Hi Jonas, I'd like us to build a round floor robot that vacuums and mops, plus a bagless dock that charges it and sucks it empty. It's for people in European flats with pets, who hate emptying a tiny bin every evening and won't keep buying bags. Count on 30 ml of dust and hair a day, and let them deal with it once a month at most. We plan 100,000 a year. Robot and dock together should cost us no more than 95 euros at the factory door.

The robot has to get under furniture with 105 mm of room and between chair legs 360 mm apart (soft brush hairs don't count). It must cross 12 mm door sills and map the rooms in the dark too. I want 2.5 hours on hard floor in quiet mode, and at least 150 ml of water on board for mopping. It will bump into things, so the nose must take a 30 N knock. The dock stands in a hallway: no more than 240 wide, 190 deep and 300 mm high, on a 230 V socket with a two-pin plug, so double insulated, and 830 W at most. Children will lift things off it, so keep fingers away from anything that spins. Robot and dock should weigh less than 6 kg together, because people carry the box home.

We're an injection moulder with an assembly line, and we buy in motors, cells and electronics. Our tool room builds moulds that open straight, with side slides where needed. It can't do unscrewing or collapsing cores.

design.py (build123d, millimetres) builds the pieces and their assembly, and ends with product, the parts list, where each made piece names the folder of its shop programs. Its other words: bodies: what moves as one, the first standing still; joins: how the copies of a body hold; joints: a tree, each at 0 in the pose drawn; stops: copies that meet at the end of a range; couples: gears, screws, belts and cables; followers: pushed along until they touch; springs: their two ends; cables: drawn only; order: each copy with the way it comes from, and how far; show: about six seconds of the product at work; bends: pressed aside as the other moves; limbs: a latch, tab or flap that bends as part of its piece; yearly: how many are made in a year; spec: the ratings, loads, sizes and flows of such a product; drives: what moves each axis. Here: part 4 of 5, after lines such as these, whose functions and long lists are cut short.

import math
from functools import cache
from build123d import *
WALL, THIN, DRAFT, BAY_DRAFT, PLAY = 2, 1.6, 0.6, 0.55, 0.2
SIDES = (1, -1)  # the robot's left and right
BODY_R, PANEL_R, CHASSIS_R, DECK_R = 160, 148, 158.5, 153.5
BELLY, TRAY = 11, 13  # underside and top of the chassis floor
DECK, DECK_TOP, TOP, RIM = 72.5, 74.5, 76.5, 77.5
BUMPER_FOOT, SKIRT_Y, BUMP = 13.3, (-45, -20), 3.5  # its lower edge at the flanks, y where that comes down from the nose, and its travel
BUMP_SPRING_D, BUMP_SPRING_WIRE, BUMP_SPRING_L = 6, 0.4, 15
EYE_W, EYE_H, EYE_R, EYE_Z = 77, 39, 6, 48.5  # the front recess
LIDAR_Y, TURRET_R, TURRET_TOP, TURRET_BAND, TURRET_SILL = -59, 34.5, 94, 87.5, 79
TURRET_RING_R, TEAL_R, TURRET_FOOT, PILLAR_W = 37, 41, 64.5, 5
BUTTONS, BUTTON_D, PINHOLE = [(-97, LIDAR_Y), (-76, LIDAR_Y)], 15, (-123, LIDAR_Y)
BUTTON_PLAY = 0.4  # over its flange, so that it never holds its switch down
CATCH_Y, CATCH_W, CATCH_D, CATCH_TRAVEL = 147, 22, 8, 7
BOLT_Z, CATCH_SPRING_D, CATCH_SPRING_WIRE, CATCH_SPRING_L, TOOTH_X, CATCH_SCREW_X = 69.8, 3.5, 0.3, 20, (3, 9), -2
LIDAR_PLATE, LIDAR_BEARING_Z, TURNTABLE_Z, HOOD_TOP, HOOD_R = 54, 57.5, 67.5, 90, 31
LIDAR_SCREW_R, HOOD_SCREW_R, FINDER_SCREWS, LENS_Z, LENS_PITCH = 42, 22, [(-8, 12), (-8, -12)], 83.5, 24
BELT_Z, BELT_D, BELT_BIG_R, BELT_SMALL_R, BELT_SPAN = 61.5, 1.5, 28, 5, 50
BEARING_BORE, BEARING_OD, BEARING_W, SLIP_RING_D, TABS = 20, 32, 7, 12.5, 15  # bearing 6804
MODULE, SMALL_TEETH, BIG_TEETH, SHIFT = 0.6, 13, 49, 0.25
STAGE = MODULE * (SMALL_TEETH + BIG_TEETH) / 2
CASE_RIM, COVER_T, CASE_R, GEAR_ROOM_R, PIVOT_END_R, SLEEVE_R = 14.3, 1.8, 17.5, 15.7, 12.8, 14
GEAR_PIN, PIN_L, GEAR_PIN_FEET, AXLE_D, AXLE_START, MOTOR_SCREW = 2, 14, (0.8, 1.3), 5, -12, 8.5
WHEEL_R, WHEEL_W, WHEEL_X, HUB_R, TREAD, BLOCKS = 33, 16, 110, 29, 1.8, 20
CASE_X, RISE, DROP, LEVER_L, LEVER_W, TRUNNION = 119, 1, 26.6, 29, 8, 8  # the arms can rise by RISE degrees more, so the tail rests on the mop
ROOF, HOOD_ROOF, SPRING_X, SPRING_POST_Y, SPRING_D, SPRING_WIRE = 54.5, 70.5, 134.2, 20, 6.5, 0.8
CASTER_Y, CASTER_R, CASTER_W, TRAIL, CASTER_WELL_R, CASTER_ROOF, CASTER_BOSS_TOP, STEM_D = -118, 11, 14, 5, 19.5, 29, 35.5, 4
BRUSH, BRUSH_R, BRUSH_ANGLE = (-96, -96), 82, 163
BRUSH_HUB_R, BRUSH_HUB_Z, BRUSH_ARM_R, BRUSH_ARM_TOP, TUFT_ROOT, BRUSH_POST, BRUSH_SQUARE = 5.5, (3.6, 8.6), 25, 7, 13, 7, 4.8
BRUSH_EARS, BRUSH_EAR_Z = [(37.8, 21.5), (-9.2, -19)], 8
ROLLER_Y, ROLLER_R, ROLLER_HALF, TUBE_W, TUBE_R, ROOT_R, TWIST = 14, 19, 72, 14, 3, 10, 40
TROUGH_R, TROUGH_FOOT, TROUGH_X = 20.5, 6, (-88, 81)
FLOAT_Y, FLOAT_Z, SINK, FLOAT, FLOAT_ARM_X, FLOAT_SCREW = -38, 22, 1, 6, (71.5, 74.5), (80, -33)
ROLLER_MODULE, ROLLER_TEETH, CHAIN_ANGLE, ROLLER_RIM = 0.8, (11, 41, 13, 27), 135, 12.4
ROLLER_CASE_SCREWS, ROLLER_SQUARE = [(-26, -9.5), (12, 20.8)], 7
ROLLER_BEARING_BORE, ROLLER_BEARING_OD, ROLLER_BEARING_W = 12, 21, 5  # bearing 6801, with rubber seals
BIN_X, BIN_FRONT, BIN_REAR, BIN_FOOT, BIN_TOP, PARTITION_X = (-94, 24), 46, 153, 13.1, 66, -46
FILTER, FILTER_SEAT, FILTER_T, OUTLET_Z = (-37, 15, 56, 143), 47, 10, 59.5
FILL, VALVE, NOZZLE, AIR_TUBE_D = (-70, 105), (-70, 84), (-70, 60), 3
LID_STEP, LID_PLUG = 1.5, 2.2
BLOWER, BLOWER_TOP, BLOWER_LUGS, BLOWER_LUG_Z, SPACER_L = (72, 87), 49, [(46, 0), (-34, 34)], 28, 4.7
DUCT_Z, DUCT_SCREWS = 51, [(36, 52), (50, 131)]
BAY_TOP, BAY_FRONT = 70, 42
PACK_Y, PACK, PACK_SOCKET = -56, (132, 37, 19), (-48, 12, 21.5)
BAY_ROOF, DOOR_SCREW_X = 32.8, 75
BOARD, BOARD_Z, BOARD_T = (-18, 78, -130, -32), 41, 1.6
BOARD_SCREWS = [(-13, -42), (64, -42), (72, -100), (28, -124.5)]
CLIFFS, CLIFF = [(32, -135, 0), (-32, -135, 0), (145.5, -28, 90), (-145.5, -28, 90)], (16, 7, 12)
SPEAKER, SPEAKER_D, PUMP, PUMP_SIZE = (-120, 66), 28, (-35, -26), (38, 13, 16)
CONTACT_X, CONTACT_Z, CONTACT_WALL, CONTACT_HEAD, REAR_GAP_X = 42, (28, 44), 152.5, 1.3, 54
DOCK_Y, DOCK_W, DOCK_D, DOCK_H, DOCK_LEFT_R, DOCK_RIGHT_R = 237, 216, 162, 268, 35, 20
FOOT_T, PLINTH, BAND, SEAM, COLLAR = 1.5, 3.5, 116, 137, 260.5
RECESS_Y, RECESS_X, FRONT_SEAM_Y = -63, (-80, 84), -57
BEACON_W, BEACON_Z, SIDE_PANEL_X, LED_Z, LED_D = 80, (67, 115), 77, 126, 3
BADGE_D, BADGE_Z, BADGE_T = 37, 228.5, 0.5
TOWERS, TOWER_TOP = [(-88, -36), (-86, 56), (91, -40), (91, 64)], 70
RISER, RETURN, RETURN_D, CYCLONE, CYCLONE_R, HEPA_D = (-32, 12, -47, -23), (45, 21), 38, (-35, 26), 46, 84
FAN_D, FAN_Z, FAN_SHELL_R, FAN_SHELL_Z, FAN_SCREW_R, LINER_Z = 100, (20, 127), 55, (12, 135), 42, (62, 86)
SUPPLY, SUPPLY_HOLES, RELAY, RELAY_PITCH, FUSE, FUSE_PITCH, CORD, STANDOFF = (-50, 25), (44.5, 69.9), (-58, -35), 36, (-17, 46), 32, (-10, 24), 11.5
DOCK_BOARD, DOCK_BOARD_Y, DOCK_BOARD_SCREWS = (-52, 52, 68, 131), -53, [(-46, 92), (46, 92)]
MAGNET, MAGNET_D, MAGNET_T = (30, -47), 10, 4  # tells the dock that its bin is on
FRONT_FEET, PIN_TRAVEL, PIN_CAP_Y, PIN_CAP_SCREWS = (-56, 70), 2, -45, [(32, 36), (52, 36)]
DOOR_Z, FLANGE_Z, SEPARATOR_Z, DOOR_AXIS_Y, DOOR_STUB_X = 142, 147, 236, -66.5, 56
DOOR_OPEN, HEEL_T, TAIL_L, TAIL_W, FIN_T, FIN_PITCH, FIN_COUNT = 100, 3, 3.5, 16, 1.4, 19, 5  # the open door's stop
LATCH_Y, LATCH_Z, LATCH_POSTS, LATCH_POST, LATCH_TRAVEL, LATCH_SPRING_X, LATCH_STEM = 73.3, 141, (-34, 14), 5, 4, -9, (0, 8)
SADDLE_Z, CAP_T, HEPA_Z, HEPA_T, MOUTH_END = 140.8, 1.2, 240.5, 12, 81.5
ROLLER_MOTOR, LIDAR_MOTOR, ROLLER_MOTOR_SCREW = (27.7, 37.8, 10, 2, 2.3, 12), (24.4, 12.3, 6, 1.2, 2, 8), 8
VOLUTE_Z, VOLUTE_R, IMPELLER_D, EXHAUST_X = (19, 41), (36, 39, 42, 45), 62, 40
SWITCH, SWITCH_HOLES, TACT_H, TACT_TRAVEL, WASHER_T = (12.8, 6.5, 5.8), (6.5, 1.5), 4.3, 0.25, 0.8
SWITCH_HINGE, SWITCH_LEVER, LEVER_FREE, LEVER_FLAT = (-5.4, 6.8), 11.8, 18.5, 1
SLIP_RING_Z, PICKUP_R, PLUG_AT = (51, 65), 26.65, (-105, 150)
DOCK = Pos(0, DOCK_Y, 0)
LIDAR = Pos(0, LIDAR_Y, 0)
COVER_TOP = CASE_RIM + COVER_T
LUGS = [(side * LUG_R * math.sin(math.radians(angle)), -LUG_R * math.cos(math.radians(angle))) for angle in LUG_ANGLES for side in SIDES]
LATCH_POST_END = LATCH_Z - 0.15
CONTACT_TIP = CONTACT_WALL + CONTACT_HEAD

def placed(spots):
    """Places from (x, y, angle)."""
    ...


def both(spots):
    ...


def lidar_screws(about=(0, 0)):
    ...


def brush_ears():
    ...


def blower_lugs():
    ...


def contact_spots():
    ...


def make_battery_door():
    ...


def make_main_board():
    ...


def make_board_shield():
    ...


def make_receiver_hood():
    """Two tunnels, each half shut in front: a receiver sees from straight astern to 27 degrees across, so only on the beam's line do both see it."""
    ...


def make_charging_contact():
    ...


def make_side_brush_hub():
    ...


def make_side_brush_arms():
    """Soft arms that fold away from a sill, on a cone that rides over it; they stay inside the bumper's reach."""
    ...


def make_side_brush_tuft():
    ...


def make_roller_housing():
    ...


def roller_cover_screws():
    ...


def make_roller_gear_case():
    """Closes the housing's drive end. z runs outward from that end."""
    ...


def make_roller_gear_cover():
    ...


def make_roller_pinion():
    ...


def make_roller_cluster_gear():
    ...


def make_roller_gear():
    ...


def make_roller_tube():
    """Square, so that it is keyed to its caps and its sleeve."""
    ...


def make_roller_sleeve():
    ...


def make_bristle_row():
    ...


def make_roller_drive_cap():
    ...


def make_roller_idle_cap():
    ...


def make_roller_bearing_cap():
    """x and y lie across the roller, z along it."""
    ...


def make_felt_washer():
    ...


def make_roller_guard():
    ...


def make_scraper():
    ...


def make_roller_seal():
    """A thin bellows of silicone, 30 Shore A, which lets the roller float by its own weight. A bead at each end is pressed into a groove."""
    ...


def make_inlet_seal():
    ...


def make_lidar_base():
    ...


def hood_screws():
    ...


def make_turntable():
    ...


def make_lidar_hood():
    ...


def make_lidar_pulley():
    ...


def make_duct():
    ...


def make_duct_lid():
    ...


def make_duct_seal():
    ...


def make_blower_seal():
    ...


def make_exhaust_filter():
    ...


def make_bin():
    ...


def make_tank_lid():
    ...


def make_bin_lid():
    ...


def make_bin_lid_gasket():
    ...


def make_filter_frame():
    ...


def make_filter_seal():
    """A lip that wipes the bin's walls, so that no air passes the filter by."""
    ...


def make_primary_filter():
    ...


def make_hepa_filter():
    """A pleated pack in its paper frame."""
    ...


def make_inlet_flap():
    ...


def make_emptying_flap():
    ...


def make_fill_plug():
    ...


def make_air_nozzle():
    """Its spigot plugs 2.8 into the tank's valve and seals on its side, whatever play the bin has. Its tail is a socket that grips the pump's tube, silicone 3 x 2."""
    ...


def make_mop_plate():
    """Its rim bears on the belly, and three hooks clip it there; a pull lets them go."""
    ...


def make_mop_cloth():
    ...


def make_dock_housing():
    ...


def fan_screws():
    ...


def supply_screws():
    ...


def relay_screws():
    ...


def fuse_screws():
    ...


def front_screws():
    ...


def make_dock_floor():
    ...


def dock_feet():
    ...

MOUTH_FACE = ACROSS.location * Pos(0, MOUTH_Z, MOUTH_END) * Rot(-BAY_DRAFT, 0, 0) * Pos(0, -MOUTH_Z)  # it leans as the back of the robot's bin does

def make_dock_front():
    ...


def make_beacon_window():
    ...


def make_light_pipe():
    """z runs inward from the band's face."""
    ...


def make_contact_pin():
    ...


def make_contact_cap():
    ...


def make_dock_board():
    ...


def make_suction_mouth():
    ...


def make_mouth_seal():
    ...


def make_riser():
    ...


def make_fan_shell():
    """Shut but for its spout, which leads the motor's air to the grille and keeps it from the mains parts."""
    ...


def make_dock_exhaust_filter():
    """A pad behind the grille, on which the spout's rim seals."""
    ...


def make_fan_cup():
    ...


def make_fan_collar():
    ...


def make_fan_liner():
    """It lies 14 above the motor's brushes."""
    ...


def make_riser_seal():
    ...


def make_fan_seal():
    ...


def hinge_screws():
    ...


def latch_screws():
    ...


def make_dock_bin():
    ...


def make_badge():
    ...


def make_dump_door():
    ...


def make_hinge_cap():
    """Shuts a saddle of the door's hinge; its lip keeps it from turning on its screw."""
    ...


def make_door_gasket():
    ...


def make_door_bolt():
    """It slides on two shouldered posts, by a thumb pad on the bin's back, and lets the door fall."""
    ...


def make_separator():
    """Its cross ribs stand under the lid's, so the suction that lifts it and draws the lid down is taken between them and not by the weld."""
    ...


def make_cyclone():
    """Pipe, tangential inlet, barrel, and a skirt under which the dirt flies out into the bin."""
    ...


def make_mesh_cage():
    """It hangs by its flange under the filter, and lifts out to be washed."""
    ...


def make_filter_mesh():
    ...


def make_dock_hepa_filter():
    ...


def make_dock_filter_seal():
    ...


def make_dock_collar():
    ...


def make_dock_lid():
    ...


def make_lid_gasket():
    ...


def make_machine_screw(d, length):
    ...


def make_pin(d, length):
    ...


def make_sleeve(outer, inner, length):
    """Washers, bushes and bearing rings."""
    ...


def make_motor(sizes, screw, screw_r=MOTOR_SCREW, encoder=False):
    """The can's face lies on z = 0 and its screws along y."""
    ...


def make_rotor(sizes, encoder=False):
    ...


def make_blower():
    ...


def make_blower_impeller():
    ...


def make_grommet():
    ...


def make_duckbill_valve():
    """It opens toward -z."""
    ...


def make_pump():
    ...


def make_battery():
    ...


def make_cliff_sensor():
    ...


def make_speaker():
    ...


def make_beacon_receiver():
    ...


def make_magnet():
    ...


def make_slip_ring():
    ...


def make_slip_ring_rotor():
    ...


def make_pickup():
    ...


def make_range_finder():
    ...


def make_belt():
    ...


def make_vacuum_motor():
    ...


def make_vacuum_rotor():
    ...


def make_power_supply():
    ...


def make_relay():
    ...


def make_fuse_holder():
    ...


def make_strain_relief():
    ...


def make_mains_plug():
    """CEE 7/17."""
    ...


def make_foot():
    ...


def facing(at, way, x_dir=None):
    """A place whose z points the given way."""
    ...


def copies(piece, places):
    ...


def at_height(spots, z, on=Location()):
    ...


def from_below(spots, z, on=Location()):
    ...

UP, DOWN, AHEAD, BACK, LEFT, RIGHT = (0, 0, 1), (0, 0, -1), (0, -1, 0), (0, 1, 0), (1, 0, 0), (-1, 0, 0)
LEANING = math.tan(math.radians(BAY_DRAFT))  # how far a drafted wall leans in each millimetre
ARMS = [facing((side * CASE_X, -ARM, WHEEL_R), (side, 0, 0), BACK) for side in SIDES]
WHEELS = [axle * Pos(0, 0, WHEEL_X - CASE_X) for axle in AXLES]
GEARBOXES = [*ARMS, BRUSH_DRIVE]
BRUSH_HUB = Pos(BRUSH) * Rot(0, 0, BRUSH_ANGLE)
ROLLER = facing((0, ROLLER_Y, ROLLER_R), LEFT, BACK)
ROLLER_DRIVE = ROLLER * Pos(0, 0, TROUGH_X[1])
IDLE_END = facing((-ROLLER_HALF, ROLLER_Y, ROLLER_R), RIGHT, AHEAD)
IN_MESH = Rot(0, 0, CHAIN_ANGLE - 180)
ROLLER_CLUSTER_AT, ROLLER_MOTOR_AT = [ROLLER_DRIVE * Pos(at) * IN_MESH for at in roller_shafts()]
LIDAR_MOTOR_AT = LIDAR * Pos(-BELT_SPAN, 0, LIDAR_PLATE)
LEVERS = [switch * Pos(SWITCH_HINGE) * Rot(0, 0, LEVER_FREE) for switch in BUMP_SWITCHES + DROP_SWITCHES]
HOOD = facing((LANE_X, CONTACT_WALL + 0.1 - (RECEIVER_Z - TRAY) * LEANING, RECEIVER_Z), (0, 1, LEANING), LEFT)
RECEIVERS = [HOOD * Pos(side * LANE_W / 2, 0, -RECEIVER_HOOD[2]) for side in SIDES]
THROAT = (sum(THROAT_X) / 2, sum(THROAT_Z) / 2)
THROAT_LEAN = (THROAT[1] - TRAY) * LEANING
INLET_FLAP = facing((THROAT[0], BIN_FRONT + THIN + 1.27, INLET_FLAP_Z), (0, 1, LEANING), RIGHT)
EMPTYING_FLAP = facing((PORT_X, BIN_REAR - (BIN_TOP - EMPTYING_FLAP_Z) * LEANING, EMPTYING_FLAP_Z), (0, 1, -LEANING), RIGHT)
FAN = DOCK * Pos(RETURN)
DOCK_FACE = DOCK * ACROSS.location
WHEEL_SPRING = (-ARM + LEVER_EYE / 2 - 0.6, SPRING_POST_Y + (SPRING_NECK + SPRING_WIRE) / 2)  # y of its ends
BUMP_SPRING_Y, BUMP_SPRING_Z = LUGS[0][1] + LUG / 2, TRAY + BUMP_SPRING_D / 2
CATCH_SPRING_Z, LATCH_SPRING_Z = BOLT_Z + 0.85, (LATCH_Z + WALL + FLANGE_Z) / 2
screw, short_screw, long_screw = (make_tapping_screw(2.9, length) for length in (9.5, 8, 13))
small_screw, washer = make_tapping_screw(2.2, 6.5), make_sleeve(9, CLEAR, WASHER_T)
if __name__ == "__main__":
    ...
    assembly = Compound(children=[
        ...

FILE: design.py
        *copies(screw, at_height(brush_ears(), TRAY + COVER_TOP - BRUSH_EAR_Z + WALL)),  # Side brush case screw
        BRUSH_HUB * make_side_brush_hub(),  # Side brush hub-1
        BRUSH_HUB * make_side_brush_arms(),  # Side brush arms-1
        *copies(make_side_brush_tuft(), [BRUSH_HUB * Rot(0, 0, 120 * k) for k in range(3)]),  # Side brush tuft
        *copies(small_screw, from_below([BRUSH], BRUSH_HUB_Z[0] + 1.7)),  # Side brush screw

        make_roller_housing(),  # Roller housing-1
        ROLLER_DRIVE * make_roller_gear_case(),  # Roller gear case-1
        ROLLER_DRIVE * make_roller_gear_cover(),  # Roller gear cover-1
        *copies(screw, at_height(ROLLER_CASE_SCREWS, WALL, ROLLER_DRIVE)),  # Roller case screw

        *copies(small_screw, at_height(roller_cover_screws(), ROLLER_RIM + COVER_T, ROLLER_DRIVE)),  # Roller cover screw
        ROLLER_MOTOR_AT * make_motor(ROLLER_MOTOR, 2.5, ROLLER_MOTOR_SCREW),  # Roller motor-1
        ROLLER_MOTOR_AT * make_rotor(ROLLER_MOTOR),  # Roller motor rotor-1
        *copies(make_machine_screw(2.5, 5), at_height([(0, side * ROLLER_MOTOR_SCREW) for side in SIDES], WALL, ROLLER_MOTOR_AT)),  # Roller motor screw
        ROLLER_MOTOR_AT * Pos(0, 0, 7) * make_roller_pinion(),  # Roller pinion-1
        ROLLER_CLUSTER_AT * make_roller_cluster_gear(),  # Roller cluster gear-1
        *copies(make_pin(3, PIN_L), [ROLLER_CLUSTER_AT * Pos(0, 0, -1), IDLE_END * Pos(0, 0, -2)]),  # Roller pin
        ROLLER_DRIVE * Pos(0, 0, WALL - ROLLER_BEARING_W) * make_sleeve(ROLLER_BEARING_OD, 15.2, ROLLER_BEARING_W),  # Roller bearing outer ring-1
        ROLLER_DRIVE * Pos(0, 0, WALL - ROLLER_BEARING_W) * make_sleeve(15, ROLLER_BEARING_BORE, ROLLER_BEARING_W),  # Roller bearing inner ring-1
        ROLLER_DRIVE * IN_MESH * make_roller_gear(),  # Roller gear-1
        ROLLER * make_roller_tube(),  # Roller tube-1
        ROLLER * make_roller_sleeve(),  # Roller sleeve-1
        *copies(make_bristle_row(), [ROLLER * Rot(0, 0, side * 90) for side in SIDES]),  # Bristle row
        ROLLER * Pos(0, 0, ROLLER_HALF) * IN_MESH * make_roller_drive_cap(),  # Roller drive cap-1
        IDLE_END * make_roller_idle_cap(),  # Roller idle cap-1
        IDLE_END * Pos(0, 0, 3.5) * make_felt_washer(),  # Felt washer-1
        IDLE_END * Pos(0, 0, 5.5) * make_roller_bearing_cap(),  # Roller bearing cap-1
        make_roller_guard(),  # Roller guard-1
        Pos(0, ROLLER_Y + 17, TROUGH_FOOT - WALL) * make_scraper(),  # Scraper-1
        make_roller_seal(),  # Roller seal-1
        facing((THROAT[0], BAY_FRONT + 2.4 - THROAT_LEAN, THROAT[1]), (0, 1, LEANING), LEFT) * make_inlet_seal(),  # Inlet seal-1
        *copies(washer, at_height(both([FLOAT_SCREW]), FLOAT_Z + 2.2)),  # Float washer
        *copies(screw, at_height(both([FLOAT_SCREW]), FLOAT_Z + 2.2 + WASHER_T)),  # Float screw

        LIDAR * make_lidar_base(),  # Lidar base-1
        *copies(screw, from_below(lidar_screws(), TURRET_FOOT - WALL, LIDAR)),  # Lidar screw
        LIDAR * Pos(0, 0, LIDAR_BEARING_Z) * make_sleeve(BEARING_OD, 24, BEARING_W),  # Lidar bearing outer ring-1
        LIDAR * Pos(0, 0, LIDAR_BEARING_Z) * make_sleeve(23.8, BEARING_BORE, BEARING_W),  # Lidar bearing inner ring-1
        LIDAR * make_slip_ring(),  # Slip ring-1
        LIDAR * make_slip_ring_rotor(),  # Slip ring rotor-1
        LIDAR * Pos(PICKUP_R, 0, LIDAR_PLATE + WALL) * make_pickup(),  # Lidar pickup-1
        LIDAR_MOTOR_AT * make_motor(LIDAR_MOTOR, 2),  # Lidar motor-1
        LIDAR_MOTOR_AT * make_rotor(LIDAR_MOTOR),  # Lidar motor rotor-1
        LIDAR * Pos(-BELT_SPAN, 0) * make_lidar_pulley(),  # Lidar pulley-1
        LIDAR * Pos(0, 0, BELT_Z) * make_belt(),  # Lidar belt-1
        LIDAR * make_turntable(),  # Turntable-1
        LIDAR * make_range_finder(),  # Range finder-1
        *copies(make_machine_screw(2, 6), from_below(FINDER_SCREWS, TURNTABLE_Z, LIDAR)),  # Range finder screw
        LIDAR * make_lidar_hood(),  # Lidar hood-1
        *copies(small_screw, from_below(hood_screws(), TURNTABLE_Z, LIDAR)),  # Hood screw

        Pos(BLOWER) * make_blower(),  # Blower-1
        Pos(BLOWER) * make_blower_impeller(),  # Blower impeller-1
        *copies(make_grommet(), at_height(blower_lugs(), BLOWER_LUG_Z)),  # Blower grommet
        *copies(make_sleeve(4, 3.1, SPACER_L), at_height(blower_lugs(), BLOWER_LUG_Z - 1.5)),  # Blower spacer
        *copies(washer, at_height(blower_lugs(), BLOWER_LUG_Z - 1.5 + SPACER_L)),  # Blower washer
        *copies(long_screw, at_height(blower_lugs(), BLOWER_LUG_Z - 1.5 + SPACER_L + WASHER_T)),  # Blower screw
        Pos(*BLOWER, BLOWER_TOP) * make_blower_seal(),  # Blower seal-1
        facing((BLOWER[0] + EXHAUST_X, BLOWER[1] - 34, sum(VOLUTE_Z) / 2), LEFT, BACK) * make_exhaust_filter(),  # Exhaust filter-1
        make_duct(),  # Duct-1
        make_duct_lid(),  # Duct lid-1
        facing((THROAT[0], BAY_FRONT + 1.2, (BIN_TOP + OUTLET_Z) / 2), BACK, LEFT) * make_duct_seal(),  # Duct seal-1
        *copies(screw, at_height(DUCT_SCREWS, DUCT_Z + WALL)),  # Duct screw

        make_bin(),  # Bin-1
        make_bin_lid(),  # Bin lid-1
        Pos(0, 0, BIN_TOP - LID_STEP - 3) * make_bin_lid_gasket(),  # Bin lid gasket-1
        make_tank_lid(),  # Tank lid-1
        make_filter_frame(),  # Filter frame-1
        Pos(0, 0, FILTER_SEAT + THIN) * make_filter_seal(),  # Filter seal-1
        Pos(0, 0, FILTER_SEAT + THIN) * make_primary_filter(),  # Primary filter-1
        Pos(0, 0, FILTER_SEAT + THIN + 2) * make_hepa_filter(),  # HEPA filter-1
        INLET_FLAP * make_inlet_flap(),  # Inlet flap-1
        EMPTYING_FLAP * make_emptying_flap(),  # Emptying flap-1
        Pos(*FILL, BIN_TOP + WALL) * make_fill_plug(),  # Fill plug-1
        *copies(make_duckbill_valve(), [Pos(*VALVE, BIN_FOOT + 1.8), facing((NOZZLE[0], BIN_FRONT + (BIN_TOP - NOZZLE[1]) * LEANING, NOZZLE[1]), (0, -1, -LEANING))]),  # Tank valve
        make_mop_plate(),  # Mop plate-1
        make_mop_cloth(),  # Mop cloth-1
        facing((NOZZLE[0], BAY_FRONT + 1.95, NOZZLE[1]), BACK) * make_air_nozzle(),  # Air nozzle-1
        Pos(*PUMP, TRAY) * make_pump(),  # Air pump-1

        Pos(0, PACK_Y, TRAY) * make_battery(),  # Battery-1
        make_battery_door(),  # Battery door-1
        *copies(screw, from_below(both([(DOOR_SCREW_X, PACK_Y)]), BELLY)),  # Battery door screw
        Pos(0, 0, BOARD_Z) * make_main_board(),  # Main board-1
        make_board_shield(),  # Board shield-1
        *copies(short_screw, at_height(BOARD_SCREWS[1:3], BOARD_Z + BOARD_T)),  # Main board screw
        *copies(screw, at_height(BOARD_SCREWS[::3], BOARD_Z + BOARD_T + WALL)),  # Board shield screw
        *copies(make_cliff_sensor(), [Pos(0, 0, TRAY) * at for at in placed(CLIFFS)]),  # Cliff sensor
        Pos(*SPEAKER, TRAY) * make_speaker(),  # Speaker-1
        *copies(make_charging_contact(), [facing((x, CONTACT_WALL, z), BACK) for x, z in contact_spots()]),  # Charging contact
        HOOD * make_receiver_hood(),  # Receiver hood-1
        *copies(make_beacon_receiver(), RECEIVERS),  # Beacon receiver

        DOCK * make_dock_floor(),  # Dock floor-1
        *copies(make_foot(), at_height(dock_feet(), FOOT_T, DOCK)),  # Dock foot
        DOCK * make_dock_housing(),  # Dock housing-1
        *copies(screw, at_height(TOWERS, TOWER_TOP + WALL, DOCK)),  # Dock housing screw
        DOCK * make_dock_front(),  # Dock front-1
        *copies(screw, at_height(front_screws(), STANDOFF + 2.4, DOCK)),  # Dock front screw
        DOCK_FACE * Pos(0, sum(BEACON_Z) / 2, -RECESS_Y - 1) * make_beacon_window(),  # Beacon window-1
        DOCK * facing((0, (LED_Z - PLINTH) * 0.009 - 0.2 - DOCK_D / 2, LED_Z), BACK) * make_light_pipe(),  # Light pipe-1
        DOCK_FACE * Pos(0, 0, -DOCK_BOARD_Y - BOARD_T) * make_dock_board(),  # Dock board-1
        *copies(short_screw, from_below(DOCK_BOARD_SCREWS, -DOCK_BOARD_Y - BOARD_T, DOCK_FACE)),  # Dock board screw
        *copies(make_contact_pin(), [facing((x, CONTACT_TIP, z), BACK) for x, z in contact_spots()]),  # Contact pin
        DOCK_FACE * Pos(0, 0, -PIN_CAP_Y - WALL) * make_contact_cap(),  # Contact cap-1
        *copies(small_screw, from_below(PIN_CAP_SCREWS, -PIN_CAP_Y - WALL, DOCK_FACE)),  # Contact cap screw
        DOCK * make_suction_mouth(),  # Suction mouth-1
        DOCK * MOUTH_FACE * make_mouth_seal(),  # Mouth seal-1
        DOCK * make_riser(),  # Riser-1
        *copies(make_riser_seal(), [DOCK * Pos(0, 0, z + WALL) for z in (SEAM, DOOR_Z)]),  # Riser seal
        *copies(make_fan_seal(), [FAN * Pos(0, 0, z + WALL) for z in (SEAM, DOOR_Z)]),  # Fan seal
        FAN * make_fan_shell(),  # Fan shell-1
        DOCK * facing((DOCK_W / 2 + 0.23 - WALL - 6, RETURN[1], 0), (1, 0, 0.009), BACK) * make_dock_exhaust_filter(),  # Dock exhaust filter-1
        *copies(screw, at_height(fan_screws(), FAN_SHELL_Z[0] + WALL, DOCK)),  # Fan shell screw
        FAN * make_fan_cup(),  # Fan cup-1
        FAN * make_fan_liner(),  # Fan liner-1
        FAN * make_fan_collar(),  # Fan collar-1
        FAN * make_vacuum_motor(),  # Vacuum motor-1
        FAN * make_vacuum_rotor(),  # Vacuum motor rotor-1
        DOCK * Pos(*SUPPLY, STANDOFF) * make_power_supply(),  # Power supply-1
        *copies(short_screw, at_height(supply_screws(), STANDOFF + BOARD_T, DOCK)),  # Power supply screw
        DOCK * Pos(*RELAY, STANDOFF) * make_relay(),  # Fan relay-1
        *copies(screw, at_height(relay_screws(), STANDOFF + WALL, DOCK)),  # Relay screw
        DOCK * Pos(*FUSE, STANDOFF) * make_fuse_holder(),  # Fuse holder-1
        *copies(screw, at_height(fuse_screws(), STANDOFF + WALL, DOCK)),  # Fuse holder screw
        DOCK * facing((CORD[0], DOCK_D / 2 - 0.44, CORD[1]), BACK, LEFT) * make_strain_relief(),  # Strain relief-1
        DOCK * facing((*PLUG_AT, 19.25), LEFT) * make_mains_plug(),  # Mains plug-1

        DOCK * make_dock_bin(),  # Dock bin-1
        DOCK * facing((0, 0.2 + BADGE_T - DOCK_D / 2, BADGE_Z), AHEAD) * make_badge(),  # Badge-1
        DOCK * make_dock_collar(),  # Dock collar-1
        DOCK * make_dock_lid(),  # Dock lid-1
        DOCK * Pos(0, 0, COLLAR + 0.5) * make_lid_gasket(),  # Lid gasket-1
        DOCK * make_separator(),  # Separator-1
        DOCK * make_cyclone(),  # Cyclone-1
        DOCK * Pos(CYCLONE) * make_mesh_cage(),  # Mesh cage-1
        DOCK * Pos(CYCLONE) * make_filter_mesh(),  # Filter mesh-1
        DOCK * Pos(*CYCLONE, HEPA_Z + 1.4) * make_dock_hepa_filter(),  # Dock HEPA filter-1
        DOCK * Pos(*CYCLONE, HEPA_Z - 0.6) * make_dock_filter_seal(),  # Dock filter seal-1
        DOCK * make_dump_door(),  # Dump door-1
        DOCK * Pos(0, 0, DOOR_Z + WALL) * make_door_gasket(),  # Door gasket-1
        *copies(make_hinge_cap(), [at * Rot(0, 0, 180) for at in at_height(hinge_screws(), SADDLE_Z, DOCK)]),  # Hinge cap
        *copies(short_screw, from_below(hinge_screws(), SADDLE_Z - CAP_T, DOCK)),  # Door hinge screw
        DOCK * Pos(*MAGNET, DOOR_Z - MAGNET_T) * make_magnet(),  # Bin magnet-1
        DOCK * make_door_bolt(),  # Door bolt-1
        *copies(washer, from_below(latch_screws(), LATCH_POST_END, DOCK)),  # Door bolt washer
        *copies(screw, from_below(latch_screws(), LATCH_POST_END - WASHER_T, DOCK)),  # Door bolt screw
    ])


# ======== Product

GLOSS, SATIN, GRAPHITE, DARK_GLASS = "#1c1c1f plastic", "#262628 plastic", "#303034 plastic", "#08090d plastic"
INNER, GREY, NATURAL, TEAL, ORANGE = "black plastic", "grey plastic", "white plastic", "#1597b5 plastic", "#e8742a plastic"
POM, NYLON = "acetal (POM)", "PA6-GF30"

# Made pieces, by material and finish
MADE = [
    ("ABS", GLOSS, ["Top panel", "Button", "Dock collar"]),
    ("ABS", SATIN, ["Upper shell", "Bumper", "Bumper strip", "Sensor bezel", "Turret", "Catch knob", "Bin lid", "Tank lid"]),
    ("ABS", GRAPHITE, ["Dock bin", "Dock lid"]),
    ("ABS V0", SATIN, ["Dock housing", "Dock front", "Dock floor"]),
    ("ABS V0", INNER, ["Chassis", "Battery door", "Riser", "Contact cap"]),
    ("ABS", INNER, ["Left wheel housing", "Right wheel housing", "Roller housing", "Roller gear cover", "Roller tube", "Lidar base", "Duct", "Duct lid", "Receiver hood"]),
    ("ABS", GREY, ["Wheel hub", "Roller guard", "Turntable", "Filter frame", "Mop plate", "Separator", "Cyclone", "Mesh cage", "Dump door", "Hinge cap"]),
    ("ABS", "#0e5a72 plastic", ["Lidar hood"]),
    ("PC", TEAL, ["Turret ring"]),
    ("PC", DARK_GLASS, ["Sensor window", "Beacon window", "Badge"]),
    ("PC", "#2f6bff plastic", ["Light pipe"]),
    ("PC", "clear", ["Bin"]),
    ("PP", "clear", ["Board shield"]),
    ("PP V0", INNER, ["Fan shell"]),
    (NYLON, INNER, ["Arm case", "Left arm cover", "Right arm cover", "Caster fork", "Side brush case", "Side brush cover", "Side brush hub", "Roller gear case"]),
    (POM, NATURAL, ["Pinion", "Cluster gear", "Axle gear", "Side brush gear", "Roller pinion", "Roller cluster gear", "Roller gear", "Roller drive cap", "Roller idle cap", "Roller bearing cap", "Lidar pulley", "Caster wheel", "Catch bolt", "Door bolt"]),
    ("TPE", "black rubber", ["Tyre"]),
    ("rubber NR", ORANGE, ["Roller sleeve"]),
    ("rubber NBR", "black rubber", ["Side brush arms"]),
    ("rubber EPDM", "black rubber", ["Scraper", "Inlet flap", "Emptying flap", "Filter seal", "Suction mouth", "Fan cup", "Fan collar"]),
    ("silicone", "#9aa0a4 rubber", ["Fill plug", "Air nozzle"]),
    ("silicone", "black rubber", ["Roller seal"]),
    ("foam", "#3c3c3c rubber", ["Inlet seal", "Bin lid gasket", "Mouth seal", "Dock filter seal", "Blower seal", "Duct seal", "Exhaust filter", "Dock exhaust filter", "Primary filter", "Riser seal", "Fan seal", "Fan liner", "Door gasket", "Lid gasket"]),
    ("felt", "#c9c6bd felt", ["Felt washer"]),
    ("fabric", "#8d99a6 fabric", ["Mop cloth"]),
    ("aluminium 5052-H32", "aluminium", ["Turret disc"]),
    ("cold-heading steel C10C", "zinc steel", ["Axle", "Caster stem", "Caster pin"]),
    ("brass C260", "nickel", ["Charging contact", "Contact pin"]),
    ("spring steel", "zinc steel", ["Wheel spring"]),
    ("stainless steel 304", "stainless steel", ["Return spring", "Catch spring"]),
    ("FR4", "green", ["Main board", "Button board", "Dock board"]),
]

STANDARD = {
    "TAPPING 2.9x9.5": ["Shell screw", "Wheel housing screw", "Side brush case screw", "Roller case screw", "Float screw", "Lidar screw", "Battery door screw", "Dock housing screw", "Dock front screw", "Fan shell screw", "Relay screw", "Fuse holder screw",
                        "Duct screw", "Board shield screw", "Door bolt screw"],
    "TAPPING 2.9x8": ["Spring post screw", "Main board screw", "Dock board screw", "Power supply screw", "Door hinge screw"],
    "TAPPING 2.9x13": ["Blower screw"],
    "TAPPING 2.2x6.5": ["Button board screw", "Bumper screw", "Arm cover screw", "Side brush screw", "Roller cover screw", "Hood screw", "Contact cap screw", "Catch screw", "Obstacle sensor screw"],
    "ISO7045 M2x4": ["Motor screw"],
    "ISO7045 M2x6": ["Range finder screw"],
    "ISO7045 M2.5x5": ["Roller motor screw"],
    "ISO2338 2x14": ["Gear pin"],
    "ISO2338 3x14": ["Roller pin"],
    "DIN6799 3.2": ["Caster clip"],
    "BEARING 6804": ["Lidar bearing outer ring", "Lidar bearing inner ring"],
    "BEARING 6801": ["Roller bearing outer ring", "Roller bearing inner ring"],
    "MAGNET 10x4": ["Bin magnet"],
    "FOOT 12x1.5": ["Dock foot"],
}


def unit(bought, *parts, **more):
    """A bought unit; each part is (piece, material, finish, grams), and the first takes what else is given."""
    return {name: {"bought": bought, "material": material, "finish": finish, "grams": grams, **(more if k == 0 else {})} for k, (name, material, finish, grams) in enumerate(parts)}


def motor_unit(bought, name, grams, shaft_grams, screw=2, screw_r=MOTOR_SCREW):
    holes = [{"male": False, "d": screw, "pitch": {2: 0.4, 2.5: 0.45}[screw], "from": [0, side * screw_r, 0], "to": [0, side * screw_r, -4]} for side in SIDES]
    return unit(bought, (name, "steel", "zinc steel", grams), (f"{name} rotor", "steel", "steel", shaft_grams), threads=holes)


BOUGHT = {
    **motor_unit("brushed DC motor 370, 14.4 V, 5400 rpm, 0.9 A stalled, with Hall encoder", "Wheel motor", 55, 3),
    **motor_unit("brushed DC motor 500, 14.4 V, 7700 rpm, 0.6 A", "Side brush motor", 44, 0.6),
    **motor_unit("brushed roller motor, size 385, 14.4 V, 9500 rpm under load, 3.8 A stalled", "Roller motor", 75, 1.6, 2.5, ROLLER_MOTOR_SCREW),
    **motor_unit("brushed spindle motor, size 300, 5 V, 2800 rpm, 0.3 A stalled", "Lidar motor", 21, 0.5),
    **unit("brushless blower motor 14.4 V 22 W, 2700 Pa, with driver", ("Blower", "PC-ABS", INNER, 125), ("Blower impeller", "PC-ABS", NATURAL, 25)),
    **unit("through-flow vacuum motor 230 V 800 W, class II, with thermal cut-out", ("Vacuum motor", "steel", "zinc steel", 880), ("Vacuum motor rotor", "aluminium", "aluminium", 65)),
    **unit("capsule slip ring 12.5 mm, 4 ways, 1 A", ("Slip ring", "PC", INNER, 5), ("Slip ring rotor", "PC", INNER, 1)),
    **unit("tactile switch 6 x 6 x 4.3, surface mount, 1.6 N", ("Button switch", "pa6", INNER, 0.25), ("Button switch plunger", "pom", GREY, 0.03)),
    **unit("sprung lever microswitch 12.8 mm, 30 V 0.1 A, solder pins", ("Microswitch", "pbt", INNER, 0.5), ("Microswitch lever", "stainless steel 301", "stainless steel", 0.1)),
    **unit("lithium-ion pack of four 18650 cells, 14.4 V 3200 mAh, with protection board, thermistor and socket", ("Battery", "lithium-ion cells", "#2d62b8 plastic", 200)),
    **unit("micro diaphragm air pump 5 V 0.5 W", ("Air pump", "ABS", NATURAL, 14)),
    **unit("speaker 28 x 5, 8 ohm 1 W", ("Speaker", "steel", INNER, 6)),
    **unit("infrared cliff sensor 3.3 V", ("Cliff sensor", "PC", DARK_GLASS, 2)),
    **unit("infrared obstacle sensor module 3.3 V", ("Obstacle sensor", "PC", INNER, 6)),
    **unit("infrared wall sensor 3.3 V", ("Wall sensor", "PC", DARK_GLASS, 2)),
    **unit("infrared receiver module 38 kHz 3.3 V", ("Beacon receiver", "PC", DARK_GLASS, 0.3)),
    **unit("slotted optical sensor 3.3 V", ("Lidar pickup", "PC", INNER, 0.3)),
    **unit("laser triangulation range finder module 5 V, 785 nm, class 1", ("Range finder", "PC", INNER, 18),
           threads=[{"male": False, "d": 2, "pitch": 0.4, "from": [x, y, TURNTABLE_Z + WALL], "to": [x, y, TURNTABLE_Z + WALL + 5]} for x, y in FINDER_SCREWS]),
    **unit("round drive belt 1.5 mm, endless, 200 long", ("Lidar belt", "polyurethane", "black rubber", 0.4), flexible=True),
    **unit("sintered bronze bush 5 x 9 x 5", ("Axle bush", "sintered bronze SINT-A50, oil-soaked", "bronze", 1.45)),
    **unit("rubber grommet for a 6 mm hole, 6 x 4, 2 mm panel", ("Blower grommet", "rubber", "black rubber", 0.2)),
    **unit("brass spacer tube 4 x 3.1, 4.7 long", ("Blower spacer", "brass", "brass", 0.2)),
    **unit("silicone duckbill valve for a 6 mm hole, opens at 1 kPa", ("Tank valve", "silicone", "#9aa0a4 rubber", 0.15)),
    **unit("flat tuft of nylon brush filament 0.2 mm", ("Side brush tuft", "nylon filament", "#d5d8de plastic", 0.3), flexible=True),
    **unit("nylon strip brush, 144 long", ("Bristle row", "nylon filament", "#45484d plastic", 2.5), flexible=True),
    **unit("pleated HEPA filter pack H11, 52 x 87 x 8", ("HEPA filter", "PET fleece", NATURAL, 7)),
    **unit("pleated HEPA filter disc H11, 84 x 12", ("Dock HEPA filter", "PET fleece", NATURAL, 14)),
    **unit("stainless wire mesh sleeve, 80 mesh", ("Filter mesh", "stainless steel 304", "stainless steel", 4)),
    **unit("open-frame power supply 230 V to 24 V 30 W, class II", ("Power supply", "FR4", "green", 68)),
    **unit("solid state relay 10 A, 24 to 380 V AC, control 3 to 32 V DC, miniature", ("Fan relay", "PBT", INNER, 20)),
    **unit("covered fuse holder with fuse 5 x 20, T 6.3 A 250 V", ("Fuse holder", "PA6", INNER, 4)),
    **unit("snap-in cord grip for a 6 mm mains cord", ("Strain relief", "pa6", INNER, 1.2)),
    **unit("moulded two-pin mains plug (CEE 7/17) on its cord, 2 x 0.75 mm2", ("Mains plug", "pvc", INNER, 145)),
    **{name: entry for use in ("Float", "Blower", "Door bolt") for name, entry in unit("large washer ISO7093 M3, 9 x 0.8, zinc steel", (f"{use} washer", "steel", "zinc steel", 0.35)).items()},
}

COUNT = {
    **dict.fromkeys(["Button", "Button switch", "Button switch plunger", "Button board screw", "Spring post screw", "Side brush case screw", "Roller case screw", "Roller cover screw", "Roller motor screw", "Bristle row",
                     "Float washer", "Float screw", "Hood screw", "Blower grommet", "Blower washer", "Blower screw", "Duct screw", "Battery door screw", "Charging contact", "Dock front screw", "Dock board screw", "Contact pin",
                     "Contact cap screw", "Relay screw", "Fuse holder screw", "Hinge cap", "Door hinge screw", "Wheel spring", "Main board screw", "Board shield screw",
                     "Range finder screw", "Blower spacer", "Tank valve", "Bumper strip", "Beacon receiver", "Door bolt washer", "Door bolt screw", "Obstacle sensor screw"], 2),
    **dict.fromkeys(["Side brush tuft", "Fan shell screw"], 3),
    **dict.fromkeys(["Bumper screw", "Lidar screw", "Cliff sensor", "Dock foot", "Dock housing screw", "Power supply screw"], 4),
    **dict.fromkeys(["Shell screw", "Wheel housing screw"], 6),
}


def named(*names):
    """Copies: a piece's name stands for all of them."""
    return [copy for name in names for copy in ([name] if name[0] == "@" or name[-1].isdigit() else [f"{name}-{k + 1}" for k in range(COUNT.get(name, 1))])]


def put(way, *names, travel=60, **more):
    return {"put": named(*names), **({"from": list(way), "travel": travel} if way else {}), **more}


def group(name, first, *steps):
    return {"group": name, "steps": [put(None, *([first] if isinstance(first, str) else first)), *steps]}


def joined(how, *pairs):
    """Joins of each copy of the first piece to the second, or to its like-numbered copy."""
    return [[a, named(second)[k % len(named(second))], how] for first, second in pairs for k, a in enumerate(named(first))]


def point(place, *at):
    return [round(v, 2) for v in (place * Pos(*at or (0, 0, 0))).position]


def joint(name, kind, on, at, axis, limits=None, **more):
    return {"name": name, "type": kind, "on": on, "moves": name, "at": list(at), "axis": list(axis), **({"range": limits} if limits else {}), **more}


def stops(name, *ends):
    return [{"joint": name, "at": at, "between": named(a, b)} for at, a, b in ends]


def mesh(follower, driver, ratio, *gears):
    return {"follows": follower, "drive": driver, "ratio": ratio, "between": named(*gears)}


def drive(name, fixed, moving, rated, peak, speed):
    return {"joint": name, "by": named(fixed, moving), "rated": rated, "peak": peak, "speed": speed, "brake": False}


def spring(copy, start, end):
    return {"copy": copy, "from": [start[0], list(start[1:])], "to": [end[0], list(end[1:])]}


def follower(name, *pair):
    return {"joint": name, "between": named(*pair), "toward": -1}


bodies, joins, joints, limits, couples, springs, groups = {}, [], [], [], [], [], []
followers = [follower(name, f"Contact pin-{k}", f"Charging contact-{k}") for k, name in enumerate(("lower contact", "upper contact"), 1)]


def gear_train(k, name, on, axis, case, motor, last_gear, way):
    """The three spur stages of a wheel or of the side brush; returns the steps that build them into their case."""
    box, pinion_copy, first, second = GEARBOXES[k - 1], f"Pinion-{k}", f"Cluster gear-{2 * k - 1}", f"Cluster gear-{2 * k}"
    pins, rotor = [f"Gear pin-{2 * k - 1}", f"Gear pin-{2 * k}"], motor.replace("-", " rotor-")
    shafts = {f"{name} motor": [rotor, pinion_copy], f"{name} first gear": [first], f"{name} second gear": [second]}
    bodies.update(shafts)
    joints.extend(joint(shaft, "hinge", on, point(box, i * STAGE, 0, 0), axis) for i, shaft in enumerate(shafts))
    train, gears = [*shafts, name], [pinion_copy, first, second, last_gear]
    couples.extend(mesh(train[i], train[i + 1], -BIG_TEETH / SMALL_TEETH, gears[i], gears[i + 1]) for i in (2, 1, 0))
    joins.extend(joined("press", (pinion_copy, rotor), *[(pin, case) for pin in pins]))
    return [put(way, *pins), put([-v for v in way], motor, rotor), put(way, f"Motor screw-{2 * k - 1}", f"Motor screw-{2 * k}"), put(way, pinion_copy), put(way, first), put(way, second)]


def built(*names):
    """All copies in these groups."""
    return [copy for g in groups if g["group"] in names for step in g["steps"] for item in step["put"] for copy in (built(item[1:]) if item[0] == "@" else [item])]


for k, (hand, side) in enumerate(zip(("left", "right"), SIDES), 1):
    out, inward, arm, wheel = (side, 0, 0), (-side, 0, 0), f"{hand} arm", f"{hand} wheel"
    case, cover, housing, axle = f"Arm case-{k}", f"{hand.title()} arm cover-1", f"{hand.title()} wheel housing-1", f"Axle-{k}"
    cover_screws = [f"Arm cover screw-{3 * k - i}" for i in (2, 1, 0)]
    bodies[arm] = [case, cover, *cover_screws, f"Wheel motor-{k}", f"Axle bush-{k}", *[f"{name}-{2 * k - i}" for name in ("Gear pin", "Motor screw") for i in (1, 0)]]
    bodies[wheel] = [axle, f"Axle gear-{k}", f"Wheel hub-{k}", f"Tyre-{k}"]
    joints += [joint(arm, "hinge", "chassis", point(ARMS[k - 1]), RIGHT, [-RISE, DROP], lifted=True), joint(wheel, "hinge", arm, point(WHEELS[k - 1]), LEFT)]
    for name, n, presser in ((f"{hand} bumper switch", k, "Bumper"), (f"{hand} drop switch", k + 2, cover)):
        bodies[name] = [f"Microswitch lever-{n}"]
        joints.append(joint(name, "hinge", "chassis", point(LEVERS[n - 1]), [round(-v) for v in Plane(LEVERS[n - 1]).z_dir], [0, LEVER_FREE - LEVER_FLAT]))
        followers.append(follower(name, f"Microswitch lever-{n}", presser))
    limits += stops(arm, (-RISE, case, housing), (DROP, cover, housing))
    springs.append(spring(f"Wheel spring-{k}", (arm, side * SPRING_X, WHEEL_SPRING[0], WHEEL_R + LEVER_L), ("chassis", side * SPRING_X, WHEEL_SPRING[1], WHEEL_R + LEVER_L)))
    joins += joined("press", (f"Axle bush-{k}", case), (f"Axle gear-{k}", axle), (f"Wheel hub-{k}", axle), (f"Microswitch-{k + 2}", housing), (f"Microswitch-{k}", "Chassis"))
    joins += joined("overmould", (f"Tyre-{k}", f"Wheel hub-{k}"))
    groups += [
        group(wheel, f"Wheel hub-{k}", put(None, f"Tyre-{k}", in_place="poured")),
        group(arm, case, put(inward, f"Axle bush-{k}"), put(out, axle), *gear_train(k, wheel, arm, LEFT, case, f"Wheel motor-{k}", f"Axle gear-{k}", out), put(out, f"Axle gear-{k}"), put(out, cover), put(out, *cover_screws), put(inward, f"@{wheel}")),
        group(f"{hand} wheel housing", housing, put(UP, f"Microswitch-{k + 2}", f"Microswitch lever-{k + 2}")),
    ]

groups += [
    group("caster", "Caster fork", put(DOWN, "Caster stem"), put(DOWN, "Caster wheel"), put(LEFT, "Caster pin")),
    group("side brush drive", "Side brush case", *gear_train(3, "side brush", "chassis", UP, "Side brush case-1", "Side brush motor-1", "Side brush gear-1", DOWN), put(DOWN, "Side brush gear"), put(DOWN, "Side brush cover")),
    group("side brush", "Side brush hub", put(None, "Side brush arms", in_place="poured"), put(DOWN, "Side brush tuft")),
    group("roller", "Roller tube", put(LEFT, "Roller sleeve", travel=160), put(UP, "Bristle row-1"), put(DOWN, "Bristle row-2"), put(LEFT, "Roller drive cap"), put(RIGHT, "Roller idle cap"), put(RIGHT, "Roller pin-2"), put(RIGHT, "Felt washer"), put(RIGHT, "Roller bearing cap")),
    group("roller drive", "Roller gear case", put(LEFT, "Roller pin-1"), put(RIGHT, "Roller motor", "Roller motor rotor"), put(LEFT, "Roller motor screw"),
          put(LEFT, "Roller bearing outer ring", "Roller bearing inner ring"), put(LEFT, "Roller gear"), put(LEFT, "Roller cluster gear"), put(LEFT, "Roller pinion"), put(LEFT, "Roller gear cover"), put(LEFT, "Roller cover screw")),
    group("guard", "Roller guard", put(DOWN, "Scraper")),
    group("roller unit", "Roller housing", put(LEFT, "@roller", travel=190), put(LEFT, "@roller drive"), put(LEFT, "Roller case screw"), put(DOWN, "@guard")),
    group("blower", ["Blower", "Blower impeller"], put(UP, "Blower grommet"), put(UP, "Blower spacer"), put(UP, "Blower seal"), put(LEFT, "Exhaust filter")),
    group("duct", "Duct", put(UP, "Duct lid"), put(BACK, "Duct seal")),
    group("lidar head", "Turntable", put(UP, "Range finder"), put(DOWN, "Range finder screw"), put(UP, "Lidar hood"), put(DOWN, "Hood screw")),
    group("lidar", "Lidar base", put(UP, "Lidar bearing outer ring", "Lidar bearing inner ring"), put(DOWN, "Slip ring", "Slip ring rotor"), put(UP, "Lidar pickup"), put(DOWN, "Lidar motor", "Lidar motor rotor"), put(UP, "Motor screw-7", "Motor screw-8"),
          put(UP, "Lidar pulley"), put(UP, "@lidar head"), put(None, "Lidar belt", in_place="wound")),
    group("button board", "Button board", put(UP, "Button switch-1", "Button switch plunger-1"), put(UP, "Button switch-2", "Button switch plunger-2")),
    group("sprung bolt", "Catch bolt", put(RIGHT, "Catch spring-1")),
    group("top", "Upper shell", put(DOWN, "Button"), put(DOWN, "@button board"), put(DOWN, "Button board screw"), put(DOWN, "Turret"), put(UP, "Turret disc"), put(UP, "Turret ring"), put(DOWN, "@lidar"), put(DOWN, "Lidar screw"),
          put(UP, "Catch knob"), put(DOWN, "@sprung bolt"), put(DOWN, "Catch screw")),
    group("bumper", "Bumper", put(BACK, "Sensor bezel"), put(BACK, "Sensor window"), put(BACK, "Obstacle sensor"), put(BACK, "Obstacle sensor screw"), put(RIGHT, "Wall sensor")),
    group("filter", "Filter frame", put(UP, "Filter seal"), put(UP, "Primary filter"), put(UP, "HEPA filter")),
    group("mop", "Mop plate", put(DOWN, "Mop cloth")),
    group("bin lid", "Bin lid", put(DOWN, "Bin lid gasket")),
    group("receivers", "Receiver hood", put(AHEAD, "Beacon receiver")),
    group("bin", "Bin", put(UP, "Tank valve-1"), put(AHEAD, "Tank valve-2"), put(None, "Inlet flap", path=[[0, 8, 0], [0, 0, 60]]), put(BACK, "Emptying flap"), put(UP, "Tank lid"), put(UP, "Fill plug"), put(UP, "@filter"), put(UP, "@bin lid")),
    group("robot", "Chassis", put(DOWN, "@caster"), put(RIGHT, "Caster clip", travel=10), put(UP, "Cliff sensor", "Speaker", "Air pump"), put(UP, "Microswitch-1", "Microswitch lever-1"), put(UP, "Microswitch-2", "Microswitch lever-2"),
          put(UP, "Return spring-1", "Return spring-2"), put(BACK, "Charging contact"), put(BACK, "@receivers"), put(BACK, "Air nozzle"), put(AHEAD, "Roller seal", travel=20), put(BACK, "Inlet seal"),
          put(UP, "@left arm", "@right arm"), put(UP, "@left wheel housing", "@right wheel housing"), put(UP, "Wheel housing screw"), put(UP, "Wheel spring"), put(UP, "Spring post screw"),
          put(UP, "@roller unit"), put(UP, "Float washer"), put(UP, "Float screw"), put(UP, "@side brush drive"), put(UP, "Side brush case screw"),
          put(UP, "@blower"), put(UP, "Blower washer"), put(UP, "Blower screw"), put(UP, "@duct"), put(UP, "Duct screw"), put(UP, "Main board"), put(UP, "Board shield"), put(UP, "Main board screw", "Board shield screw"),
          put(UP, "@top", travel=90), put(DOWN, "Shell screw"), put(AHEAD, "@bumper", travel=200), put(DOWN, "Bumper strip"), put(DOWN, "Bumper screw"), put(UP, "Top panel"),
          put(DOWN, "Battery"), put(DOWN, "Battery door"), put(DOWN, "Battery door screw"), put(DOWN, "@side brush"), put(DOWN, "Side brush screw"), put(DOWN, "@mop"),
          put(BACK, "@bin", travel=130, aside={copy: [-CATCH_TRAVEL, 0, 0] for copy in named("Catch bolt", "Catch knob", "Catch screw")})),  # the lid's ramp pushes the catch aside
    group("dock front", "Dock front", put(AHEAD, "Beacon window"), put(AHEAD, "Suction mouth"), put(AHEAD, "Mouth seal"), put(BACK, "Contact pin"), put(BACK, "Return spring-3", "Return spring-4"), put(BACK, "Contact cap"), put(BACK, "Contact cap screw"),
          put(BACK, "Dock board"), put(BACK, "Dock board screw")),

    group("dock housing", "Dock housing", put(BACK, "Light pipe"), put(UP, "Riser seal-1", "Fan seal-1"), put(None, "Dock exhaust filter", path=[[-28, 0, 0], [0, 0, -110]])),
    group("strainer", "Mesh cage", put(DOWN, "Filter mesh")),
    group("dock filter", "Dock HEPA filter", put(DOWN, "Dock filter seal")),
    group("separator", "Separator", put(DOWN, "Cyclone", travel=100)),
    group("dock lid", "Dock lid", put(DOWN, "Lid gasket")),
    group("dump door", "Dump door", put(UP, "Door gasket", "Riser seal-2", "Fan seal-2"), put(DOWN, "Bin magnet")),
    group("dock bin", "Dock bin", put(AHEAD, "Badge"), put(UP, "@separator", travel=130), put(UP, "Dock collar"), put(UP, "@strainer", travel=80), put(UP, "@dock filter"), put(DOWN, "@dump door"), put(DOWN, "Hinge cap"), put(DOWN, "Door hinge screw"),
          put(DOWN, "Catch spring-2"), put(DOWN, "Door bolt"), put(DOWN, "Door bolt washer"), put(DOWN, "Door bolt screw")),
]
dock_steps = [
    put(None, "Dock floor"), put(DOWN, "Dock foot"), put(UP, "Power supply", "Fan relay", "Fuse holder"), put(UP, "Power supply screw", "Relay screw", "Fuse holder screw"),
    put(BACK, "Strain relief"), put(BACK, "Mains plug"), put(UP, "Fan shell"), put(UP, "Fan shell screw", travel=140),
    put(UP, "Fan cup", "Fan liner", travel=140), put(UP, "Vacuum motor", "Vacuum motor rotor", travel=140), put(UP, "Fan collar"), put(UP, "Riser"), put(AHEAD, "@dock front"), put(UP, "Dock front screw", travel=140),
    put(UP, "@dock housing", travel=150), put(UP, "Dock housing screw", travel=80), put(UP, "@dock bin"), put(UP, "@dock lid"), put(AHEAD, "@robot"),
]

bodies.update({
    "caster": named("Caster fork", "Caster stem", "Caster clip", "Caster pin"),
    "caster wheel": named("Caster wheel"),
    "side brush": named("Side brush gear", "Side brush hub", "Side brush arms", "Side brush tuft", "Side brush screw"),
    "roller": named("Roller gear", "Roller bearing inner ring", "Roller tube", "Roller sleeve", "Bristle row", "Roller drive cap", "Roller idle cap", "Roller pin-2", "Felt washer"),
    "roller cluster": named("Roller cluster gear"),
    "roller motor": named("Roller motor rotor", "Roller pinion"),
    "lidar": built("lidar head") + named("Lidar bearing inner ring", "Slip ring rotor"),
    "lidar motor": named("Lidar motor rotor", "Lidar pulley"),
    "blower": named("Blower impeller"),
    "bumper": built("bumper") + named("Bumper strip", "Bumper screw"),
    "catch": named("Catch knob", "Catch bolt", "Catch screw"),
    "power button": named("Button-1", "Button switch plunger-1"),
    "home button": named("Button-2", "Button switch plunger-2"),
    "bin": built("bin"),
    "dock fan": named("Vacuum motor rotor"),
    "lower contact": named("Contact pin-1"),
    "upper contact": named("Contact pin-2"),
    "dump door": built("dump door"),
    "door bolt": named("Door bolt"),
    "dock lid": built("dock lid"),
})
for body, unit_name in (("roller float", "roller unit"), ("chassis", "robot"), ("dock bin", "dock bin")):
    bodies[body] = [copy for copy in built(unit_name) if not any(copy in others for others in bodies.values())]

joints.insert(0, joint("go", "turn-slide", "dock", (0, 0, 0), AHEAD, [0, 300], moves="chassis", about=list(UP), loose=True, after={"go.slide": 100}))
joints += [
    joint("caster", "hinge", "chassis", (0, CASTER_Y, CASTER_ROOF), UP),
    joint("caster wheel", "hinge", "caster", (0, CASTER_Y + TRAIL, CASTER_R), LEFT),
    joint("side brush", "hinge", "chassis", (*BRUSH, TRAY), UP),
    joint("roller float", "hinge", "chassis", (0, FLOAT_Y, FLOAT_Z), LEFT, [-SINK, FLOAT], holds_by="load", lifted=True),  # it rides on the floor
    joint("roller", "hinge", "roller float", point(ROLLER), LEFT),
    joint("roller cluster", "hinge", "roller float", point(ROLLER_CLUSTER_AT), LEFT),
    joint("roller motor", "hinge", "roller float", point(ROLLER_MOTOR_AT), LEFT),
    joint("lidar", "hinge", "chassis", (0, LIDAR_Y, BELT_Z), UP),
    joint("lidar motor", "hinge", "chassis", point(LIDAR_MOTOR_AT), UP),
    joint("blower", "hinge", "chassis", (*BLOWER, VOLUTE_Z[0]), UP),
    joint("bumper", "slide", "chassis", (0, -BODY_R, EYE_Z), BACK, [0, BUMP]),  # it also rocks by 0.8 degrees to either side
    joint("catch", "slide", "chassis", (0, CATCH_Y, DECK), RIGHT, [0, CATCH_TRAVEL]),
    *[joint(name, "slide", "chassis", (*at, TOP), DOWN, [-BUTTON_PLAY, TACT_TRAVEL]) for name, at in zip(("power button", "home button"), BUTTONS)],  # below 0 the button leaves its plunger
    joint("bin", "slide", "chassis", (sum(BIN_X) / 2, BIN_FRONT, BIN_FOOT), BACK, [0, 115], comes_out=True, after={"go.slide": 200, "catch": CATCH_TRAVEL}),
    joint("dock fan", "hinge", "dock", point(FAN, 0, 0, FAN_Z[0]), UP),
    *[joint(name, "slide", "dock", (x, CONTACT_TIP, z), BACK, [-PIN_TRAVEL, PIN_TRAVEL]) for name, (x, z) in zip(("lower contact", "upper contact"), contact_spots())],
    joint("dock bin", "slide", "dock", (0, DOCK_Y, SEAM), UP, [0, 200], comes_out=True),
    joint("dock lid", "slide", "dock bin", (0, DOCK_Y, DOCK_H), UP, [0, 30], comes_out=True),
    joint("door bolt", "slide", "dock bin", (0, DOCK_Y + LATCH_Y, LATCH_Z + 1), RIGHT, [0, LATCH_TRAVEL]),
    joint("dump door", "hinge", "dock bin", (0, DOCK_Y + DOOR_AXIS_Y, DOOR_Z + 1), RIGHT, [0, DOOR_OPEN], holds_by=named("Dump door", "Door bolt"), after={"dock bin": 200, "door bolt": LATCH_TRAVEL}),
]
limits += [
    *stops("roller float", (-SINK, "Roller housing", "Chassis"), (FLOAT, "Roller housing", "Duct")),
    *stops("dump door", (0, "Door gasket", "Dock bin"), (DOOR_OPEN, "Dump door", "Dock bin")),
    *stops("bumper", (0, "Bumper strip-1", "Chassis"), (BUMP, "Bumper strip-1", "Chassis")),
    *stops("door bolt", (0, "Door bolt", "Dock bin"), (LATCH_TRAVEL, "Door bolt", "Dock bin")),
    *stops("catch", (0, "Catch knob", "Upper shell"), (CATCH_TRAVEL, "Catch knob", "Upper shell")),
    *[stop for k, name in enumerate(("power button", "home button"), 1) for stop in stops(name, (-BUTTON_PLAY, f"Button-{k}", "Upper shell"), (TACT_TRAVEL, f"Button switch plunger-{k}", f"Button switch-{k}"))],
    *[stop for k, name in enumerate(("lower contact", "upper contact"), 1) for stop in stops(name, (-PIN_TRAVEL, f"Contact pin-{k}", "Dock front"), (PIN_TRAVEL, f"Contact pin-{k}", "Contact cap"))],
]
couples += [
    mesh("roller cluster", "roller", -ROLLER_TEETH[3] / ROLLER_TEETH[2], "Roller cluster gear", "Roller gear"),
    mesh("roller motor", "roller cluster", -ROLLER_TEETH[1] / ROLLER_TEETH[0], "Roller pinion", "Roller cluster gear"),
    {"follows": "lidar motor", "drive": "lidar", "between": named("Lidar pulley", "Turntable"), "belt": "Lidar belt-1"},
]
springs += [
    *[spring(f"Return spring-{k}", ("bumper", x, BUMP_SPRING_Y, BUMP_SPRING_Z), ("chassis", x, BUMP_SPRING_Y + BUMP_SPRING_L, BUMP_SPRING_Z)) for k, (x, _) in enumerate(LUGS[:2], 1)],
    *[spring(f"Return spring-{k}", ("dock", x, DOCK_Y + PIN_CAP_Y, z), (pin, x, DOCK_Y + PIN_CAP_Y - BUMP_SPRING_L, z)) for k, pin, (x, z) in zip((3, 4), ("lower contact", "upper contact"), contact_spots())],
    spring("Catch spring-1", ("catch", -TOOTH_X[1], CATCH_Y, CATCH_SPRING_Z), ("chassis", -TOOTH_X[1] - CATCH_SPRING_L, CATCH_Y, CATCH_SPRING_Z)),
    spring("Catch spring-2", ("door bolt", LATCH_SPRING_X, DOCK_Y + LATCH_Y, LATCH_SPRING_Z), ("dock bin", LATCH_SPRING_X - CATCH_SPRING_L, DOCK_Y + LATCH_Y, LATCH_SPRING_Z)),
]
joins += [
    *joined("press", ("Caster stem", "Caster fork"), ("Caster pin", "Caster fork"), ("Charging contact", "Chassis"), ("Roller pin-1", "Roller gear case"), ("Roller pinion", "Roller motor rotor"),
            ("Roller drive cap", "Roller tube"), ("Roller idle cap", "Roller tube"), ("Roller pin-2", "Roller idle cap"), ("Lidar bearing outer ring", "Lidar base"), ("Lidar bearing inner ring", "Turntable"),
            ("Lidar pulley", "Lidar motor rotor"), ("Fan liner", "Fan shell"), ("Fan cup", "Fan shell"), ("Fan collar", "Vacuum motor"), ("Roller bearing outer ring", "Roller gear case"), ("Roller bearing inner ring", "Roller gear"),
            ("Wall sensor", "Bumper"), ("Cliff sensor", "Chassis"), ("Air pump", "Chassis"), ("Receiver hood", "Chassis"), ("Beacon receiver", "Receiver hood"),
            ("Lidar pickup", "Lidar base"), ("HEPA filter", "Filter frame"), ("Filter seal", "Filter frame"), ("Light pipe", "Dock housing"), ("Roller seal", "Chassis")),
